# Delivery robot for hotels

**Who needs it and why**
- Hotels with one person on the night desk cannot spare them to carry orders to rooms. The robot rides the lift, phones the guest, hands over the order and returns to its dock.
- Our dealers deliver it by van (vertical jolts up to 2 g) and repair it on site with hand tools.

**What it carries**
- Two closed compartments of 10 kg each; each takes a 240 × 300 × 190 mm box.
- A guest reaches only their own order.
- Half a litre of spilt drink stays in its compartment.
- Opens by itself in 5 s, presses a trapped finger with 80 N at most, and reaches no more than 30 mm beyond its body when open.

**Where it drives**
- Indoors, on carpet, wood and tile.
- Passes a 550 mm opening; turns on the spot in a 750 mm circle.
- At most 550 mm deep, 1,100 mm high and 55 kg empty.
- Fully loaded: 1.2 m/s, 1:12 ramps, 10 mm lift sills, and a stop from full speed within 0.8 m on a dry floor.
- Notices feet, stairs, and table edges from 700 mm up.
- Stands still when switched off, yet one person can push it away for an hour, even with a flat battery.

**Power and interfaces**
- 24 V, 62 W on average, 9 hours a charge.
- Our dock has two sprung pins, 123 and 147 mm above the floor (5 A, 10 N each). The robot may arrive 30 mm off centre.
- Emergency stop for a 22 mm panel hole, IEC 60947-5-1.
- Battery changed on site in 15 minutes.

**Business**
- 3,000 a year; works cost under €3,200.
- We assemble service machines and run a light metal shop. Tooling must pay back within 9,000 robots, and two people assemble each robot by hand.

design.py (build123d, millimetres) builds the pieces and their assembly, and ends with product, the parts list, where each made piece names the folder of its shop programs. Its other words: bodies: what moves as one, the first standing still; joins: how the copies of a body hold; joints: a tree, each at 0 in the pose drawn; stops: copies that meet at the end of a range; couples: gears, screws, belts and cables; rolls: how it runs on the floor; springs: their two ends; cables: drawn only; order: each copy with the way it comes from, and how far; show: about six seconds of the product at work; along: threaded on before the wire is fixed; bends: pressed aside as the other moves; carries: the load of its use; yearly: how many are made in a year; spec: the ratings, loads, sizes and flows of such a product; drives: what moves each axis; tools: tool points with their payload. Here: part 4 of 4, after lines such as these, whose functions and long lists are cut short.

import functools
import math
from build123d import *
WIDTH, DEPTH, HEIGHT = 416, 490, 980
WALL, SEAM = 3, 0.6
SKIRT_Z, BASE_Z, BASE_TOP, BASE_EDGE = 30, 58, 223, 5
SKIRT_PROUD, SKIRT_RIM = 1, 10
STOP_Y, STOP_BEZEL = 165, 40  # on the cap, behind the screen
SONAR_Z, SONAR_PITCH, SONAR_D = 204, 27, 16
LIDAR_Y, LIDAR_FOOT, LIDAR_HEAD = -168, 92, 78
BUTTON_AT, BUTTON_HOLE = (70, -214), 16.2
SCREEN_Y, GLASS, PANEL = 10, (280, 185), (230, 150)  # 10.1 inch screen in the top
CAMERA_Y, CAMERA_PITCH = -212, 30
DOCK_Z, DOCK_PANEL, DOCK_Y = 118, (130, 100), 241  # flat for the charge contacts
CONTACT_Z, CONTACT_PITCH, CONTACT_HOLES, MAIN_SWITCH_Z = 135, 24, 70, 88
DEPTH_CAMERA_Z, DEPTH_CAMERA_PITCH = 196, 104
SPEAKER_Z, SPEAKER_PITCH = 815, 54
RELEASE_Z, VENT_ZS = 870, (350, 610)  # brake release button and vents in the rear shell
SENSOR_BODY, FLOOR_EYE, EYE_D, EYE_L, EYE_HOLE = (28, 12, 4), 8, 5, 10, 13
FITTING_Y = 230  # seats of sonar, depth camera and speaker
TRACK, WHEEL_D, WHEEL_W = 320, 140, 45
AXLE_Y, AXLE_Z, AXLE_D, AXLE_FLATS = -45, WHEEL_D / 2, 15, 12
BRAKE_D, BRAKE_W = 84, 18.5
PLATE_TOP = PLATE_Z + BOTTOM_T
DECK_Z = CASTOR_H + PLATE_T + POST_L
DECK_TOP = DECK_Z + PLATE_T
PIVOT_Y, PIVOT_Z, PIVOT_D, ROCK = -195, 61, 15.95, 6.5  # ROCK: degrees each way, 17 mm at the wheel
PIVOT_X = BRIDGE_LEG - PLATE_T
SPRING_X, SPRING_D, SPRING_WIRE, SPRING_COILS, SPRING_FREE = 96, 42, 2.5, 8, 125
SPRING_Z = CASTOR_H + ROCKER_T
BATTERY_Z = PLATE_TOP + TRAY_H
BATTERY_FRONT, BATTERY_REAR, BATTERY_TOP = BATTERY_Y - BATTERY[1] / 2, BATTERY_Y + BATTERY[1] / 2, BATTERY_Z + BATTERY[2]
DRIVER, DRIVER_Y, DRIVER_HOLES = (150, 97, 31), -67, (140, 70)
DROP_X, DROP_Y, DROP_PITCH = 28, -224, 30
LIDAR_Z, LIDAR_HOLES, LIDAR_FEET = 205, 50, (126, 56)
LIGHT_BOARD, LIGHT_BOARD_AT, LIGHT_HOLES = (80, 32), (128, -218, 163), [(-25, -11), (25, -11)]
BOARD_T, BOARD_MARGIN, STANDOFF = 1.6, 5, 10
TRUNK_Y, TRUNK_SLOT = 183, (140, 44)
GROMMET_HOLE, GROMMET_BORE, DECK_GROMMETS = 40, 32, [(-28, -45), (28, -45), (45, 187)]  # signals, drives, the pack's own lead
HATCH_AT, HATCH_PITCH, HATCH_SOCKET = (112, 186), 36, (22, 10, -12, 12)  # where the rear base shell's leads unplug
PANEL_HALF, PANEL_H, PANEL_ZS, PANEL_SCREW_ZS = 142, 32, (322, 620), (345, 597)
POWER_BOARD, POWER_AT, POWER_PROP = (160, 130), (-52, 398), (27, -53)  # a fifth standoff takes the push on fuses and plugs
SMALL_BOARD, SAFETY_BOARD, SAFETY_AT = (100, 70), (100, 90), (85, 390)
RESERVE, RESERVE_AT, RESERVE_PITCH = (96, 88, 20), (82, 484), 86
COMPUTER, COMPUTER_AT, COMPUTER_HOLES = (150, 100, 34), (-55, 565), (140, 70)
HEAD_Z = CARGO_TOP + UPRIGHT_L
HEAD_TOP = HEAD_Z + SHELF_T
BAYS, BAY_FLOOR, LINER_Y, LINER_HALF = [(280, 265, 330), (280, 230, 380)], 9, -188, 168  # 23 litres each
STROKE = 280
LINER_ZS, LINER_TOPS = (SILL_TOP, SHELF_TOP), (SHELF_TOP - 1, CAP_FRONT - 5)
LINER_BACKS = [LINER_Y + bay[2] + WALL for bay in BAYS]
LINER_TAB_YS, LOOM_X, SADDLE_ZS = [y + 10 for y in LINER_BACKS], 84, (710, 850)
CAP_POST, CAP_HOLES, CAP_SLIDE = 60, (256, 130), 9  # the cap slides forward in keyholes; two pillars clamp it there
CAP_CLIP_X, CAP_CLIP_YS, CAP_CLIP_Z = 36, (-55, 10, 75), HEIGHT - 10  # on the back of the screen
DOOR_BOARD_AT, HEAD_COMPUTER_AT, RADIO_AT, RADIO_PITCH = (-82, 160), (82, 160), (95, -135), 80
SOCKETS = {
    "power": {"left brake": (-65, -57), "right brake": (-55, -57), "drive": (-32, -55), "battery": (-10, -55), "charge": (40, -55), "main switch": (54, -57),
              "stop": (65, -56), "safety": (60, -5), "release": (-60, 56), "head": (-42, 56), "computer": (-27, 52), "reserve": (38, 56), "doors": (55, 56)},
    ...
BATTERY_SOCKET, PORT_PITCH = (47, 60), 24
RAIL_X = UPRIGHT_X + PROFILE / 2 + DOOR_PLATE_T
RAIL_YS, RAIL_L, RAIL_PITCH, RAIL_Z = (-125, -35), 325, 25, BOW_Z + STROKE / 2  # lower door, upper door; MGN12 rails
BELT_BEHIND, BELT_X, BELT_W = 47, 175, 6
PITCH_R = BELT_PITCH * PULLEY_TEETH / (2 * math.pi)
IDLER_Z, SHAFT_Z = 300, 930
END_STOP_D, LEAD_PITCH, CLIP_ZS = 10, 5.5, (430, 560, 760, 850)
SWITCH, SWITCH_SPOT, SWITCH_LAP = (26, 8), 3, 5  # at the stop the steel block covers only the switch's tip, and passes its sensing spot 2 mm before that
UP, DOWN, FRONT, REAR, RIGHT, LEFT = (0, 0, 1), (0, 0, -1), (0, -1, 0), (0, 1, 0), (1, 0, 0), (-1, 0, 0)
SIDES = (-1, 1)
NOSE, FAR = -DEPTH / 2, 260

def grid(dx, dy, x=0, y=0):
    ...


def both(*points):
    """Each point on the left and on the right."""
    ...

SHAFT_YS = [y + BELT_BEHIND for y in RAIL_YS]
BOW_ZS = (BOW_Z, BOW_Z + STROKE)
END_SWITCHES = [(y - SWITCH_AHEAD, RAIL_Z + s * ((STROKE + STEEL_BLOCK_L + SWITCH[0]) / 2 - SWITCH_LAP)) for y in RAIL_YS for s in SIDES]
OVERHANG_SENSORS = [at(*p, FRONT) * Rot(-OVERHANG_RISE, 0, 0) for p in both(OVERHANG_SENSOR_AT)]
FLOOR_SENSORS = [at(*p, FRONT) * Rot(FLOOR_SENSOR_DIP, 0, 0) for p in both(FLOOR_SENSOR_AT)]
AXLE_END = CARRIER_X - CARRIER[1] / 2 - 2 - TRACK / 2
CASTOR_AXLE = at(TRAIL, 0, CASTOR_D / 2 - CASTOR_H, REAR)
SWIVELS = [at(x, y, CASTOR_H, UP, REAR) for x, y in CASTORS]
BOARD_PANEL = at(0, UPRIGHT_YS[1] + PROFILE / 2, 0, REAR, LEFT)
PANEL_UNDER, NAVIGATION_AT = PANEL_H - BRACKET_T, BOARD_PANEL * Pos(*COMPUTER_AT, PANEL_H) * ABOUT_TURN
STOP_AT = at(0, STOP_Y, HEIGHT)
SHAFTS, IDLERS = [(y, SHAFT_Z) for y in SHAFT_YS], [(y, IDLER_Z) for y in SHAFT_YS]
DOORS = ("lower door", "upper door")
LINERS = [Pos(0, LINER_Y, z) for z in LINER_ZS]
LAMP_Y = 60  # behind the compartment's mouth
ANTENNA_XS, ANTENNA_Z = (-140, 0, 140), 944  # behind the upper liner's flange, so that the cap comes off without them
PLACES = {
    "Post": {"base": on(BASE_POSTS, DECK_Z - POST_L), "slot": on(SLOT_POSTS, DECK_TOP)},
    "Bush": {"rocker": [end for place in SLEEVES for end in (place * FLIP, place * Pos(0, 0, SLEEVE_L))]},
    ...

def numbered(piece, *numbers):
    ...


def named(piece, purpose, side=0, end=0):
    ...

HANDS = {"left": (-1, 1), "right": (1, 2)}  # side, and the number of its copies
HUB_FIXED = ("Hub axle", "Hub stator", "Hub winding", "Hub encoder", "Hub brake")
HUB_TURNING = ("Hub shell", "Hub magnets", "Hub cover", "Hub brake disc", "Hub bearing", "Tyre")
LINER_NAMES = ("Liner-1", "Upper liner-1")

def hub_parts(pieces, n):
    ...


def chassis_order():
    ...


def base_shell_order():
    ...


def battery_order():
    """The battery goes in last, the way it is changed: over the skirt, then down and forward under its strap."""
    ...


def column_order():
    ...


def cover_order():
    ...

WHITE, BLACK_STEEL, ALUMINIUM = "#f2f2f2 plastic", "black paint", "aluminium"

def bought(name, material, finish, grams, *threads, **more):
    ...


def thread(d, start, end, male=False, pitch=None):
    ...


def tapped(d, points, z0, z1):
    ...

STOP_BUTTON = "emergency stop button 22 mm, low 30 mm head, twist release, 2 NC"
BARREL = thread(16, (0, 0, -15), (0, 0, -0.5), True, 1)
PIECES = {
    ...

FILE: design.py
    "Navigation computer": bought("fanless navigation computer 12 V 15 W", "aluminium", "dark grey paint", 550),
    "Lidar": bought("time-of-flight lidar 12 V 3 W, 25 m", "PC", "#14213a plastic", 260, *tapped(3, grid(LIDAR_HOLES, LIDAR_HOLES), 0, 8)),
    "Sonar": bought("ultrasonic ranging sensor 5 V, two 16 mm transducers", "aluminium", "#2b2f38 plastic", 12),
    "Drop sensor": bought("infrared drop sensor 5 V", "ABS", "black plastic", 6),
    "Floor sensor": bought("time-of-flight sensor 5 V, 8 x 8 zones, 45 degrees, CAN, with bonding tape", "ABS", "black plastic", 3),
    "Overhang sensor": bought("time-of-flight sensor 5 V, 8 x 8 zones, 45 degrees, CAN, long eye, with bonding tape", "ABS", WHITE, 3),
    "Bump strip": bought("self-adhesive ribbon switch 25 x 1, 830 long, 5 N, with 8k2 end resistor", "PET", WHITE, 26, flexible=True),
    "Hatch socket": bought("keyed and latching panel socket, 10 ways, 9 A", "pa6", "white plastic", 8),
    "Depth camera": bought("USB depth camera 5 V 2 W", "aluminium", "black plastic", 75),
    "Top camera": bought("USB camera module 5 V 1 W", "ABS", "black plastic", 8),
    "Screen": bought("10.1 inch touch screen with cover glass and bonding tape, 12 V 4 W", "glass", "#10141c plastic", 520),
    "Screen computer": bought("Android board computer with fan and audio amplifier, 12 V 8 W", "FR4", "#20402c plastic", 120),
    "Radio": bought("Wi-Fi, 4G and lift radio unit, USB 5 V 3 W", "aluminium", "dark grey paint", 110),
    "Antenna": bought("self-adhesive film antenna 45 x 16", "PET", "black plastic", 1),
    "Speaker": bought("loudspeaker 66 mm square frame, 4 ohm 5 W", "steel", "black paint", 110),
    "Bay lamp": bought("self-adhesive LED bar 12 V 1 W, 200 long", "PC", "white plastic", 15),
    "Stop body": bought(STOP_BUTTON, "pa6", "grey plastic", 25, thread(22, (0, 0, -14), (0, 0, -0.5), True, 1.5)),
    "Stop head": bought(STOP_BUTTON, "pa6", "#dc2840 plastic", 9),
    "Stop nut": bought(STOP_BUTTON, "pa6", "grey plastic", 4, thread(22, (0, 0, -6), (0, 0, 0), False, 1.5)),
    "Main switch": bought("panel push button 16 mm, latching, flush, 3 A", "stainless steel", "stainless steel", 14, BARREL),
    **dict.fromkeys(("Wake button", "Release button"), bought("panel push button 16 mm, momentary, flush, 3 A", "stainless steel", "stainless steel", 14, BARREL)),
    "Button nut": bought("panel nut M16 x 1, 18 across flats", "brass", "nickel", 2, thread(16, (0, 0, 0), (0, 0, 3), False, 1)),
    "Grommet": bought("rubber grommet 40 x 32 x 3", "rubber", "black rubber", 5),
    "Slot nut": bought("slot nut M4 for slot 6, with sprung ball", "steel", "zinc steel", 4, *tapped(4, [(0, 0)], -0.6, -5)),
    "Idler nut": bought("slot nut M5 for slot 6", "steel", "zinc steel", 2.2, *tapped(5, [(0, 0)], -0.6, -5)),
    "Cap post": bought("hexagon standoff M4 x 60, female-female, 7 across flats", "brass", "brass", 20, *tapped(4, [(0, 0)], CAP_POST, CAP_POST - 10), *tapped(4, [(0, 0)], 0, 10)),
    "Cap pillar": bought("hexagon standoff M4 x 60, male-female, 7 across flats", "brass", "brass", 21,
                         thread(4, (0, 0, CAP_POST), (0, 0, CAP_POST + 6), True), *tapped(4, [(0, 0)], 0, 10)),
    "Cap washer": bought("large or penny washer ISO7093 M6, 18 x 1.6, zinc steel", "steel", "zinc steel", 2.8),
    "Ledge pin": bought("slotted spring pin ISO 8752 4 x 16, heavy duty", "spring steel", "blackened steel", 0.9),
    "Shoulder screw": bought("pan head shoulder screw DIN 923 M4 x 5", "steel", "zinc steel", 2.5, thread(4, (0, 0, 0), (0, 0, -6), True)),
    "Cable clip": bought("self-adhesive cable clip 12 x 12", "pa6", "white plastic", 0.7),
    "Cable saddle": bought("self-adhesive locking cable saddle, 30 bore", "pa6", "white plastic", 2),
    "Washer": {"bought": "ISO7089 M4"},
    "Clinch nut": {"bought": "CLINCH M4"},
    "Standoff": {"bought": f"STANDOFF M3x{STANDOFF}"},
    "Insert": {"bought": "INSERT M4x8"},
    "Set screw": {"bought": "ISO4026 M4x6"},
    "Rail screw": {"bought": "ISO4762 M3x8"},
    **{name: {"bought": name.replace("Screw", "ISO7380")} for name in PLACES if name.startswith("Screw")},
    **{name: {"bought": name.replace("Tapping screw", "TAPPING")} for name in PLACES if name.startswith("Tapping")},
}

# ---------------------------------------------------------------- mechanism
BODIES = {"frame": ["Bottom plate-1"], "stop head": ["Stop head-1"]}
# The stop button latches when pressed and is twisted to release
JOINTS = [{"name": "stop button", "type": "slide", "on": "frame", "moves": "stop head", "at": STOP_AT.position, "axis": DOWN, "range": [0, 4]}]
STOPS, COUPLES, DRIVES, WHEELS, SPRINGS, BENDS = [], [], [], [], [], []
# Machine screws and set screws go in with medium thread-locker.
# Clinch parts swage the sheet into their grooves
CLINCHED = {"deck": "Lidar deck-1", "cargo": "Cargo deck-1", "shelf": "Shelf-1", "head": "Head plate-1", "panel": "Board panel-1", "neck": "Lidar bracket-1"}
JOINS = [[name, plate, "press"] for key, plate in CLINCHED.items() for name in named("Clinch nut", key) + named("Standoff", key)]
JOINS += [[name, "Top cap-1", "press"] for name in named("Insert", "cap")] + [[f"Ledge pin-{n}", f"Upright-{n}", "press"] for n in range(1, 5)]
JOINS += [["Screen-1", "Top cap-1", "glue"], ["Bump strip-1", "Skirt-1", "glue"]] + [[name, "Upper liner-1", "glue"] for name in numbered("Antenna", 1, 2, 3)]
JOINS += [[name, f"Battery {part}-1", "glue"] for part in PLACES["Battery pad"] for name in named("Battery pad", part)]
JOINS += [[name, "Lidar deck-1", "glue"] for name in named("Cable saddle", "deck")] + [[name, "Screen-1", "glue"] for name in named("Cable clip", "cap")]
JOINS += [[name, "Door plate-1", "glue"] for name in named("Cable clip", "plate")] + [[name, "Upper liner-1", "glue"] for name in named("Cable saddle", "trunk")]

for hand, (s, n) in HANDS.items():
    rocker, wheel, arm, panel = f"{hand} rocker", f"{hand} wheel", f"{hand.title()} rocker-1", f"{hand.title()} side panel-1"
    BODIES[rocker] = [arm, f"Rocker sleeve-{n}", f"Wheel carrier-{n}", f"Axle clamp-{n}", *hub_parts(HUB_FIXED, n),
                      *named("Bush", "rocker", s), *named("Screw M6x20", "rocker", s), *named("Screw M6x20", "axle", s)]
    BODIES[wheel] = hub_parts(HUB_TURNING, n)
    JOINTS += [{"name": f"{hand} suspension", "type": "hinge", "on": "frame", "moves": rocker, "at": [s * PIVOT_X / 2, PIVOT_Y, PIVOT_Z], "axis": RIGHT,
                "range": [-ROCK, ROCK], "holds_by": "load"},
               {"name": wheel, "type": "hinge", "on": rocker, "moves": wheel, "at": [s * TRACK / 2, AXLE_Y, AXLE_Z], "axis": RIGHT}]
    STOPS += [{"joint": f"{hand} suspension", "at": e * ROCK, "between": [arm, name]} for e, name in zip(SIDES, named("Buffer", "floor", s) + named("Buffer", "deck", s))]
    SPRINGS += [{"copy": f"Wheel spring-{n}", "from": [rocker, [s * SPRING_X, AXLE_Y, SPRING_Z]], "to": ["frame", [s * SPRING_X, AXLE_Y, DECK_Z]]}]
    BENDS += [[f"Spring aid-{n}", arm], [f"Slot lip-{n}", "Upper bow-1"]]
    DRIVES += [{"joint": wheel, "by": [f"Hub stator-{n}", f"Hub magnets-{n}"], "rated": 5, "peak": 9, "speed": 1146, "brake": True}]
    WHEELS += [[wheel, f"Tyre-{n}"]]
    JOINS += [[f"Rocker sleeve-{n}", arm, "weld"]] + [[bush, f"Rocker sleeve-{n}", "press"] for bush in named("Bush", "rocker", s)]
    JOINS += [[f"{hand.title()} lens-{k}", f"{end} base shell-1", "glue"] for k, end in enumerate(("Front", "Rear"), 1)]
    JOINS += [[f"Slot lip-{n}", panel, "glue"], [f"{hand.title()} jamb strip-1", panel, "glue"], [f"Floor sensor-{n}", "Collar-1", "glue"],
              [f"Overhang sensor-{n}", "Front base shell-1", "glue"]]  # acrylic tape
    JOINS += [[f"Bay {part}-{n}", LINER_NAMES[n - 1], "glue"] for part in ("lamp", "lip")]

for n, swivel in enumerate(SWIVELS, 1):
    BODIES |= {f"castor fork {n}": [f"Castor fork-{n}"], f"castor wheels {n}": [f"Castor wheels-{n}"]}
    JOINTS += [{"name": f"castor swivel {n}", "type": "hinge", "on": "frame", "moves": f"castor fork {n}", "at": swivel.position, "axis": UP},
               {"name": f"castor roll {n}", "type": "hinge", "on": f"castor fork {n}", "moves": f"castor wheels {n}", "at": (swivel * CASTOR_AXLE).position, "axis": RIGHT}]
    WHEELS += [[f"castor roll {n}", f"Castor wheels-{n}"]]

for k, door in enumerate(DOORS):
    title, shaft, travel = door.split()[0].title(), f"{door} shaft", [-k * STROKE, (1 - k) * STROKE]
    carried = ("Carriage", "Belt clamp", "Door shoe", "Screw M3x5", "Screw M3x16", "Tapping screw 2.9x9.5", "Tapping screw 2.9x22", "Tapping screw 3.5x9.5")
    BODIES[door] = [f"{title} door-1", f"{title} bow-1", *[name for piece in carried for name in named(piece, door)],
                    *(numbered("Packer", 1, 2) + named("Tapping screw 2.9x9.5", "shoe")) * k]
    BODIES[shaft] = [f"Door motor shaft-{k + 1}", *[name for piece in ("Coupling", "Half shaft", "Pulley", "Set screw", "Bearing inner") for name in named(piece, door)]]
    JOINTS += [{"name": door, "type": "slide", "on": "frame", "moves": door, "at": [0, RAIL_YS[k], BOW_ZS[k]], "axis": UP, "range": travel},
               {"name": shaft, "type": "hinge", "on": "frame", "moves": shaft, "at": [0, *SHAFTS[k]], "axis": LEFT}]
    STOPS += [{"joint": door, "at": end, "between": [named("Carriage", door)[0], f"End stop-{2 * k + e}"]} for e, end in enumerate(travel, 1)]
    DRIVES += [{"joint": door, "by": [f"Door motor-{k + 1}", f"Door motor shaft-{k + 1}"], "rated": 40, "peak": 50, "speed": 80, "brake": True}]
    for s, n in HANDS.values():
        m = 2 * k + n
        BODIES[f"idler {m}"] = [f"Idler-{m}"]
        JOINTS += [{"name": f"idler {m}", "type": "hinge", "on": "frame", "moves": f"idler {m}", "at": [s * BELT_X, *IDLERS[k]], "axis": LEFT}]
        # The shaft drives the door, 80 mm a turn, by a clamp on the belt's straight run
        COUPLES += [{"follows": shaft, "drive": door, "ratio": math.degrees(1 / PITCH_R), "between": [f"Pulley-{m}", f"Belt clamp-{m}"], "belt": f"Belt-{m}"},
                    {"follows": f"idler {m}", "drive": shaft, "between": [f"Idler-{m}", f"Pulley-{m}"], "belt": f"Belt-{m}"}]
        JOINS += [[f"Bearing outer-{m}", f"Door plate-{n}", "glue"], [f"Bearing inner-{m}", f"Half shaft-{m}", "glue"]]

# ---------------------------------------------------------------- harness
# Rails
#   pack, 25.2 V 24 Ah: two 4 mm2 cores and XT60 plugs to the power board, 30 A fuse; charged at 5 A from the two rear contacts through
#     blocking diodes and a 10 A fuse, so that the contacts are never live from the pack and the dock charges a flat one
#   drive, 24 V 13 A (23 A peak): precharged by K2, then through stop relay K1 and two 4 mm2 cores to the servo driver,
#     and through a 2 A fuse to the door board (0.47 A a door)
#   logic, 24 V 2.7 A: through a 5 A fuse and the main switch to the converters, the relays and the brakes (0.3 A each);
#     the converters shut down under 21 V, before the pack's protection opens, and start again from 23 V
#   base 12 V 2.1 A: navigation computer, lidar, light boards, 5 V converter; head 12 V 1.5 A: screen computer, screen, door logic, end switches, lamps
#   5 V 0.6 A: safety board, sonar, drop, floor and overhang sensors
#   reserve, 27 V 1.5 Ah: through two blocking diodes to the release button only; 22 V reach the brakes at 0.55 A
# Drivers and inputs
#   hub motors with their Hall sensors and encoders: servo driver, one lead each through the axle; the driver is on CAN
#   hub brakes: K3 on the power board, one lead each; they hold whenever their current is off. The release button frees them for pushing,
#     from the pack or, when that is flat, tripped or its fuse has blown, from the reserve
#   door motors with their encoders, four end switches, two lamps: door board, on CAN. A door whose current rises reverses, up to the last 2 mm,
#     where its end switch makes; it counts as shut when switch and encoder agree
#     K1 cuts wheels and doors a second later, when a moving door has backed off. The other contact tells the safety board, which must start again
#   sonar, drop, floor and overhang sensors, bump strip (a touch stops the drive), light boards: safety board
#   lidar, depth camera (dock and floor behind): navigation computer
#   screen, top camera, wake button, speaker, radio with its antennas, fan: screen computer
# The pack's inlet and the drive outlet are of opposite gender; stop, release, reserve, brakes, main switch and bump strip each have a housing of their own
def cable(d, colour, *corners, start="frame"):
    """A lead along straight runs, bent at each corner to over three diameters."""
    points = [Vector(c) for c in corners]
    ways = [(b - a).normalized() for a, b in zip(points, points[1:])]
    through = [[start, points[0], ways[0]]]
    for corner, a, b in zip(points[1:], ways, ways[1:]):
        reach = max(3.1 * max(d, 2) * math.tan(math.radians(a.get_angle(b)) / 2), 2)
        for point, way in ((corner - a * reach, a), (corner + b * reach, b)):
            if (point - through[-1][1]).dot(way) > 2:
                through.append(["frame", point, way])
    return {"d": d, "finish": f"{colour} rubber", "through": through + [["frame", points[-1], ways[-1]]]}


def twin(*corners):
    """A red and a black core, side by side."""
    return [cable(1.5, colour, *[Vector(c) + Vector(0.8, -0.7, 0.7) * s for c in corners]) for s, colour in zip(SIDES, ("red", "black"))]


def heavy_pair(*corners):
    """Two 4 mm2 cores at the pitch of an XT60 plug."""
    return [cable(4.5, colour, *[(x + 3.6 * s, y, z) for x, y, z in corners]) for s, colour in zip(SIDES, ("red", "black"))]


def plug(board_name, socket_name, level, pin=0):
    """The last two corners of a lead that comes square onto a board's socket; level is its z in the head, and its y on the board panel."""
    (x, y), (u, v) = {"power": POWER_AT, "safety": SAFETY_AT, "door": DOOR_BOARD_AT, "screen": HEAD_COMPUTER_AT}[board_name], SOCKETS[board_name][socket_name]
    x, y = x + u + pin, y + v
    if board_name in ("power", "safety"):
        return (-x, level, y), (-x, BOARD_PANEL.position.Y + PANEL_UNDER + STANDOFF + 3, y)
    return (x, y, level), (x, y, HEAD_Z + STANDOFF + (10 if board_name == "screen" else 3))


def riser(way, u, v, z0, z1=295):
    """An upright run through a grommet, the collar or the saddles, off its middle by u and v."""
    return (way[0] + u, way[1] + v, z0), (way[0] + u, way[1] + v, z1)


def port(k, level):
    """The first three corners of a lead from the navigation computer's socket k."""
    x, y, z = (NAVIGATION_AT * Pos(PORT_PITCH * k, COMPUTER[1] / 2 + 6, 15)).position
    return (x, y, z), (x, y, z - 24), (x, level, z - 32)


def hatch_runs(k, terminal, u, socket_end):
    """A lead's way from the rear base shell through 200 mm of service loop to the hatch socket, and on from there to its board."""
    x, y, low, high = HATCH_AT[0] + 4.2 * (k - 1.5), HATCH_AT[1], 140 - 8 * k, 214 + 5 * k
    loop = [(80, terminal[-1][1], low), (80, 80, low), (x, 80, low), (x, y, low), (x, y, DECK_TOP + HATCH_SOCKET[2])]
    onward = [(x, y, DECK_TOP + HATCH_SOCKET[3]), (x, y, high), (80, 152, high), (u, 152, high), riser(MIDDLE_WAY, u, 7, high)[0]]
    return [*terminal, *loop], [*onward, *socket_end]


def over_deck(way, u, v, z):
    """A base lead's way from level z up through a grommet ahead of the pack, back through the deck's saddles and up through the collar."""
    x, y, level = way[0] + u, way[1] + v, DECK_TOP + 17.5 - v
    return (x, y, z), (x, y, level), (x, 100, level), *riser((math.copysign(45, x), TRUNK_Y), u, v, level, 285)


def under_cap(u):
    """Through the clips under the screen, which hold a lead above the door shafts."""
    return [(CAP_CLIP_X + u, y, CAP_CLIP_Z - 5) for y in (CAP_CLIP_YS[0] - 50, CAP_CLIP_YS[-1] + 30)]


def cap_loop(k, level):
    """The 400 mm service loop of a lead from the cap, which hangs behind the head plate, clear of the door shafts."""
    y = LINER_BACKS[1] + 17 + 6 * k
    return (38, y, level), (38, y, 740), (64, y, 740), (64, y, 940 + 5 * k)


def stop_loop(u, x, y):
    """The same for a lead from the stop button, on its way down to the board panel."""
    return ((u, STOP_Y, 922), (x, y, 922), (x, y, 720), (x - 20, y, 720), (x - 20, y, 918), (x - 20, y + 20, 918), (x - 20, y + 20, 690))


def switch_lead(k, y, z):
    """From an end switch's tail up the door plate; a lower switch's lead turns round first."""
    x, tail, lane = -RAIL_X - 5, z + math.copysign(SWITCH[0] / 2, z - RAIL_Z), y - LEAD_PITCH * (z < RAIL_Z)
    u, v = (x - 12.5, y) if y > SHAFT_YS[0] else (x, y - 12.5)
    turn = [(x, y, tail - 7), (u, v, tail - 7), (u, v, tail + 50), (x, lane, tail + 90)] * (z < RAIL_Z)
    return (x, y, tail), *turn, (x, lane, 960), (-140 - 4 * k, lane, 960), (-140 - 4 * k, 100, 936 + 4 * k), *plug("door", f"switch {k + 1}", 936 + 4 * k)


SIGNAL_WAY, POWER_WAY, PACK_WAY, MIDDLE_WAY = *DECK_GROMMETS, (0, TRUNK_Y)
LEFT_LOOM, RIGHT_LOOM = both((LOOM_X, LINER_BACKS[1] + 17.5))
DRIVER_TOP, STOP_END, CONTACT_REAR = PLATE_TOP + DRIVER[2] + 9, HEIGHT - 42, DOCK_Y + 2
PACK_X, PACK_Z, BRAKE_X = BATTERY_SOCKET[0], BATTERY_Z + BATTERY_SOCKET[1], (TRACK - WHEEL_W - BRAKE_W) / 2
LAMP_X, LAMP_REACH, LAMP_Z = LIGHT_BOARD_AT[0], -LIGHT_BOARD_AT[1] - 3, LIGHT_BOARD_AT[2] + SOCKETS["light"]["supply"][1]
FLOOR_LEAD = (FLOOR_SENSORS[1] * Pos(14, 0, -WALL - 2)).position
OVERHANG_LEAD = (OVERHANG_SENSORS[1] * Pos(0, 0, -EYE_L - SENSOR_BODY[2])).position
CABLES = [
    # base
    *heavy_pair((PACK_X, BATTERY_REAR + 8, PACK_Z), *riser(PACK_WAY, 2, 12, PACK_Z), *plug("power", "battery", 202)),
    *heavy_pair((30, DRIVER_Y + 50, DRIVER_TOP), (30, DRIVER_Y + 50, 110), *over_deck(POWER_WAY, 4, 6, 160), *plug("power", "drive", 202)),
    *[cable(5.5, "black", *[(s * x, y, z) for x, y, z in ((TRACK / 2 + AXLE_END, AXLE_Y, AXLE_Z), (73, AXLE_Y, AXLE_Z), (73, 24, AXLE_Z), (73, 24, 135), (60, -30, 135),
                                                         (30, DRIVER_Y - 50, 118), (30, DRIVER_Y - 50, DRIVER_TOP))], start=f"{hand} rocker") for hand, (s, _) in HANDS.items()],
    *[cable(3, "brown", (s * BRAKE_X, AXLE_Y + BRAKE_D / 2, AXLE_Z), (s * BRAKE_X, 22, AXLE_Z), (s * BRAKE_X, 22, 160), (s * 70, -10, 160),
            *over_deck(POWER_WAY, 4 + 4 * s, -6 + 2 * s, 160), *plug("power", f"{hand} brake", 184 + 2 * s), start=f"{hand} rocker") for hand, (s, _) in HANDS.items()],
    cable(3, "yellow", (-30, DRIVER_Y + 50, DRIVER_TOP), (-30, DRIVER_Y + 50, 110), *over_deck(SIGNAL_WAY, 11, 3, 160), *plug("safety", "driver", 182)),
    *[cable(2.5, "grey", (s * DROP_X, DROP_Y, PLATE_TOP + 12), (s * DROP_X, DROP_Y, 100), (5 * s - 18, -115, 148),
            *over_deck(SIGNAL_WAY, 2 + 3 * s, -8, 148), *plug("safety", f"{hand} drop", 182)) for hand, (s, _) in HANDS.items()],
    cable(2, "white", (0, NOSE - SKIRT_PROUD, BASE_Z - 1.7), (0, -226, BASE_Z - 1.7), (0, -226, 95), (-34, -115, 140), *over_deck(SIGNAL_WAY, -8, -6, 140), *plug("safety", "bump strip", 212)),
    *[core for hand, (s, _) in HANDS.items()
      for core in twin((s * LAMP_X, -LAMP_REACH, LAMP_Z), (s * LAMP_X, -198, LAMP_Z), (s * 40, -198, 169 + 2 * s), (s * 5 - 35, -110, 168 + 2 * s),
                       *over_deck(SIGNAL_WAY, 2 * s - 7, 7 + 3 * s, 168 + 2 * s), *plug("safety", f"{hand} light", 197 + 2 * s))],
    cable(3, "grey", (-6, 6 - FITTING_Y, SONAR_Z), (-70, 11 - FITTING_Y, 196), (-84, -170, 200), (-64, -10, 200), *riser(MIDDLE_WAY, -63, -15, 200), *plug("safety", "sonar", 182)),
    *[cable(3, "grey", *[(s * x, y, z) for x, y, z in (OVERHANG_LEAD, (OVERHANG_LEAD.X, -195, 210), (72, -110, 210), (60, 0, 226))], (-63, 120 + 6 * s, 226 - 3 * s),
            *riser(MIDDLE_WAY, -63, 4 * s, 226 - 3 * s), *plug("safety", f"{hand} overhang", 216)) for hand, (s, _) in HANDS.items()],
    *[cable(3, "grey", *[(s * x, y, FLOOR_LEAD.Z) for x, y in ((FLOOR_LEAD.X, FLOOR_LEAD.Y), (158, FLOOR_LEAD.Y), (138, -100), (138, 140))], (u, 140, FLOOR_LEAD.Z),
            *riser(MIDDLE_WAY, u, v, FLOOR_LEAD.Z, 310), *plug("safety", f"{hand} floor", level)) for (hand, (s, _)), u, v, level in zip(HANDS.items(), (-24, -18), (20, -8), (208, 190))],
    cable(4, "blue", *port(-1, 200), *riser(MIDDLE_WAY, 21, 17, 360, 206), (0, 120, 196), (0, LIDAR_Y + 5, 196)),
    cable(4, "black", *port(0, 200), *riser(MIDDLE_WAY, 27, 17, 360, 240), (27, 100, 240), (-12, 100, DEPTH_CAMERA_Z), (-12, FITTING_Y - 14, DEPTH_CAMERA_Z)),
    # rear base shell
    *[core for run in hatch_runs(0, [(LAMP_X, LAMP_REACH, LAMP_Z), (LAMP_X, 199, LAMP_Z)], -10, [(-10, 190, 320), (-40, 212, 400), *plug("safety", "rear light", 205)])
      for core in twin(*run)],
    *twin((-LAMP_X, LAMP_REACH, LAMP_Z), (-LAMP_X, 203, LAMP_Z), (0, 203, 174), (LAMP_X - 3, 203, LAMP_Z + 2), (LAMP_X - 3, LAMP_REACH, LAMP_Z + 2)),
    *[cable(3, colour, *run) for k, s, colour in ((1, 1, "red"), (2, -1, "black"))
      for run in hatch_runs(k, [(0, y, CONTACT_Z + s * CONTACT_PITCH / 2) for y in (CONTACT_REAR, 215)], 12 - 2.5 * s, plug("power", "charge", 190, 2.5 * s))],
    *[cable(3, "red", *run) for run in hatch_runs(3, [(0, DOCK_Y - 33, MAIN_SWITCH_Z), (0, 196, MAIN_SWITCH_Z), (22, 196, 92), (36, 212, 104)], -2, plug("power", "main switch", 190))],
    # board panel and trunk
    cable(4, "red", *port(1, 195), *plug("power", "computer", 195)),
    cable(3, "yellow", *port(-2, 190), *plug("safety", "computer", 190)),
    cable(5, "grey", *plug("power", "safety", 190)[::-1], *plug("safety", "power", 190)),
    cable(5, "blue", *port(2, 206), *riser(RIGHT_LOOM, 4, -2, 620, 956), *plug("screen", "network", 956)),
    cable(4, "red", *plug("power", "head", 214)[::-1], *riser(RIGHT_LOOM, -5, 2, 620, 940), *plug("screen", "supply", 940)),
    cable(5, "red", *plug("power", "doors", 200)[::-1], *riser(LEFT_LOOM, 8, 0, 620, 940), *plug("door", "supply", 940)),
    cable(3, "yellow", *plug("safety", "head", 190)[::-1], *riser(LEFT_LOOM, 2, 3, 620, 940), *plug("door", "can", 940)),
    cable(3, "brown", *plug("power", "release", 222)[::-1], (20, 220, 560), (-45, 220, 640), (-45, 201, 740), (-45, 201, RELEASE_Z), (0, 201, RELEASE_Z), (0, DEPTH / 2 - 33, RELEASE_Z)),
    *[cable(1.5, colour, *[(-RESERVE_AT[0] - pin, y, RESERVE_AT[1]) for y in (BOARD_PANEL.position.Y + PANEL_H + RESERVE[2], 210)], *plug("power", "reserve", 210, pin))
      for pin, colour in ((-1.25, "red"), (1.25, "black"))],
    # head
    *[cable(3, "white", (-LOOM_X, LINER_Y + LAMP_Y + 6, roof + 5), (-LOOM_X, back - 55, roof - 1), (-LOOM_X, back - 25, roof - 6), (-LOOM_X, back + 2, roof - 6),
            *riser(LEFT_LOOM, u, -2, roof - 6, 940), *plug("door", lamp, 940))
      for lamp, roof, back, u in zip(("lower lamp", "upper lamp"), [z + bay[1] for z, bay in zip(LINER_ZS, BAYS)], LINER_BACKS, (-8, -2))],
    cable(4, "black", (-14, SHAFT_YS[0] - 97, SHAFT_Z), (-66, SHAFT_YS[0] - 97, SHAFT_Z), (-66, -120, 914), (-66, 50, 914), (-66, 95, 934), *plug("door", "lower motor", 934)),
    cable(4, "black", (-14, SHAFT_YS[1] + 97, SHAFT_Z), (-36, SHAFT_YS[1] + 97, SHAFT_Z), *plug("door", "upper motor", 934)),

    *[cable(2, "grey", *switch_lead(k, y, z)) for k, (y, z) in enumerate(END_SWITCHES)],
    cable(4, "grey", (60, SCREEN_Y + 70, HEIGHT - 13), (60, SCREEN_Y + 90, HEIGHT - 13), *cap_loop(0, 958), *plug("screen", "screen", 940)),
    cable(3, "black", (RADIO_AT[0], RADIO_AT[1] + 25, 913), (RADIO_AT[0], 50, 913), (105, 100, 938), *plug("screen", "radio", 938)),
    *[cable(1.2, "black", (x, LINER_Y + WALL + 0.6, ANTENNA_Z + 7), (x, LINER_Y + 25, ANTENNA_Z + 7), *riser(RADIO_AT, 20 * (k - 1), 0, ANTENNA_Z + 7, HEAD_TOP + 26))
      for k, x in enumerate(ANTENNA_XS)],
    cable(3, "black", (0, CAMERA_Y + 10, HEIGHT - 13), (0, -170, HEIGHT - 13), *under_cap(-2), *cap_loop(1, 962), *plug("screen", "camera", 945)),
    cable(3, "green", (BUTTON_AT[0], BUTTON_AT[1] + 7, 960), (BUTTON_AT[0], -170, 960), *under_cap(2), *cap_loop(2, 966), *plug("screen", "button", 950)),
    cable(3, "orange", (4, STOP_Y, STOP_END), *stop_loop(4, -37, 215), (-13, 228, 560), *plug("power", "stop", 228)),
    cable(3, "orange", (-4, STOP_Y, STOP_END), *stop_loop(-4, -43, 210), (-128, 222, 480), *plug("safety", "stop", 222)),
    *twin((0, FITTING_Y - 22, SPEAKER_Z - 21), (0, FITTING_Y - 22, 730), *riser(RIGHT_LOOM, 6, 7, 730, 946), *plug("screen", "speaker", 946)),
]

product = {
    "name": "Hotel delivery robot",
    "yearly": 3000,
    "pieces": PIECES,
    "bodies": BODIES,
    "joins": JOINS,
    "joints": JOINTS,
    "stops": STOPS,
    "couples": COUPLES,
    "springs": SPRINGS,
    "bends": BENDS,
    "drives": DRIVES,
    "rolls": {"along": FRONT, "wheels": WHEELS},
    "tools": [{"on": name, "at": (place * Pos(0, bay[2] / 2, BAY_FLOOR + WALL)).position, "payload_kg": 10} for name, place, bay in zip(LINER_NAMES, LINERS, BAYS)],
    "carries": [{"on": [name], "newtons": 100} for name in LINER_NAMES],
    "cables": CABLES,
    "order": chassis_order() + base_shell_order() + column_order() + cover_order() + battery_order(),
    "show": [{"light": True, "seconds": 0.3}, {"move": {"roll": 500}, "seconds": 1.5},
             {"move": {"upper door": -STROKE}, "seconds": 1}, {"move": {"upper door": 0}, "seconds": 0.8},
             {"move": {"lower door": STROKE}, "seconds": 1}, {"move": {"lower door": 0}, "seconds": 0.8},
             {"move": {"roll": 400, **{f"castor swivel {n}": 180 for n in range(1, 5)}}, "seconds": 0.6}, {"move": {"roll": 0}, "seconds": 1}],
    "spec": {"size": [WIDTH, DEPTH, HEIGHT + 25], "grams": 45000, "volts": 24, "watts": 62, "run_hours": 9},
}
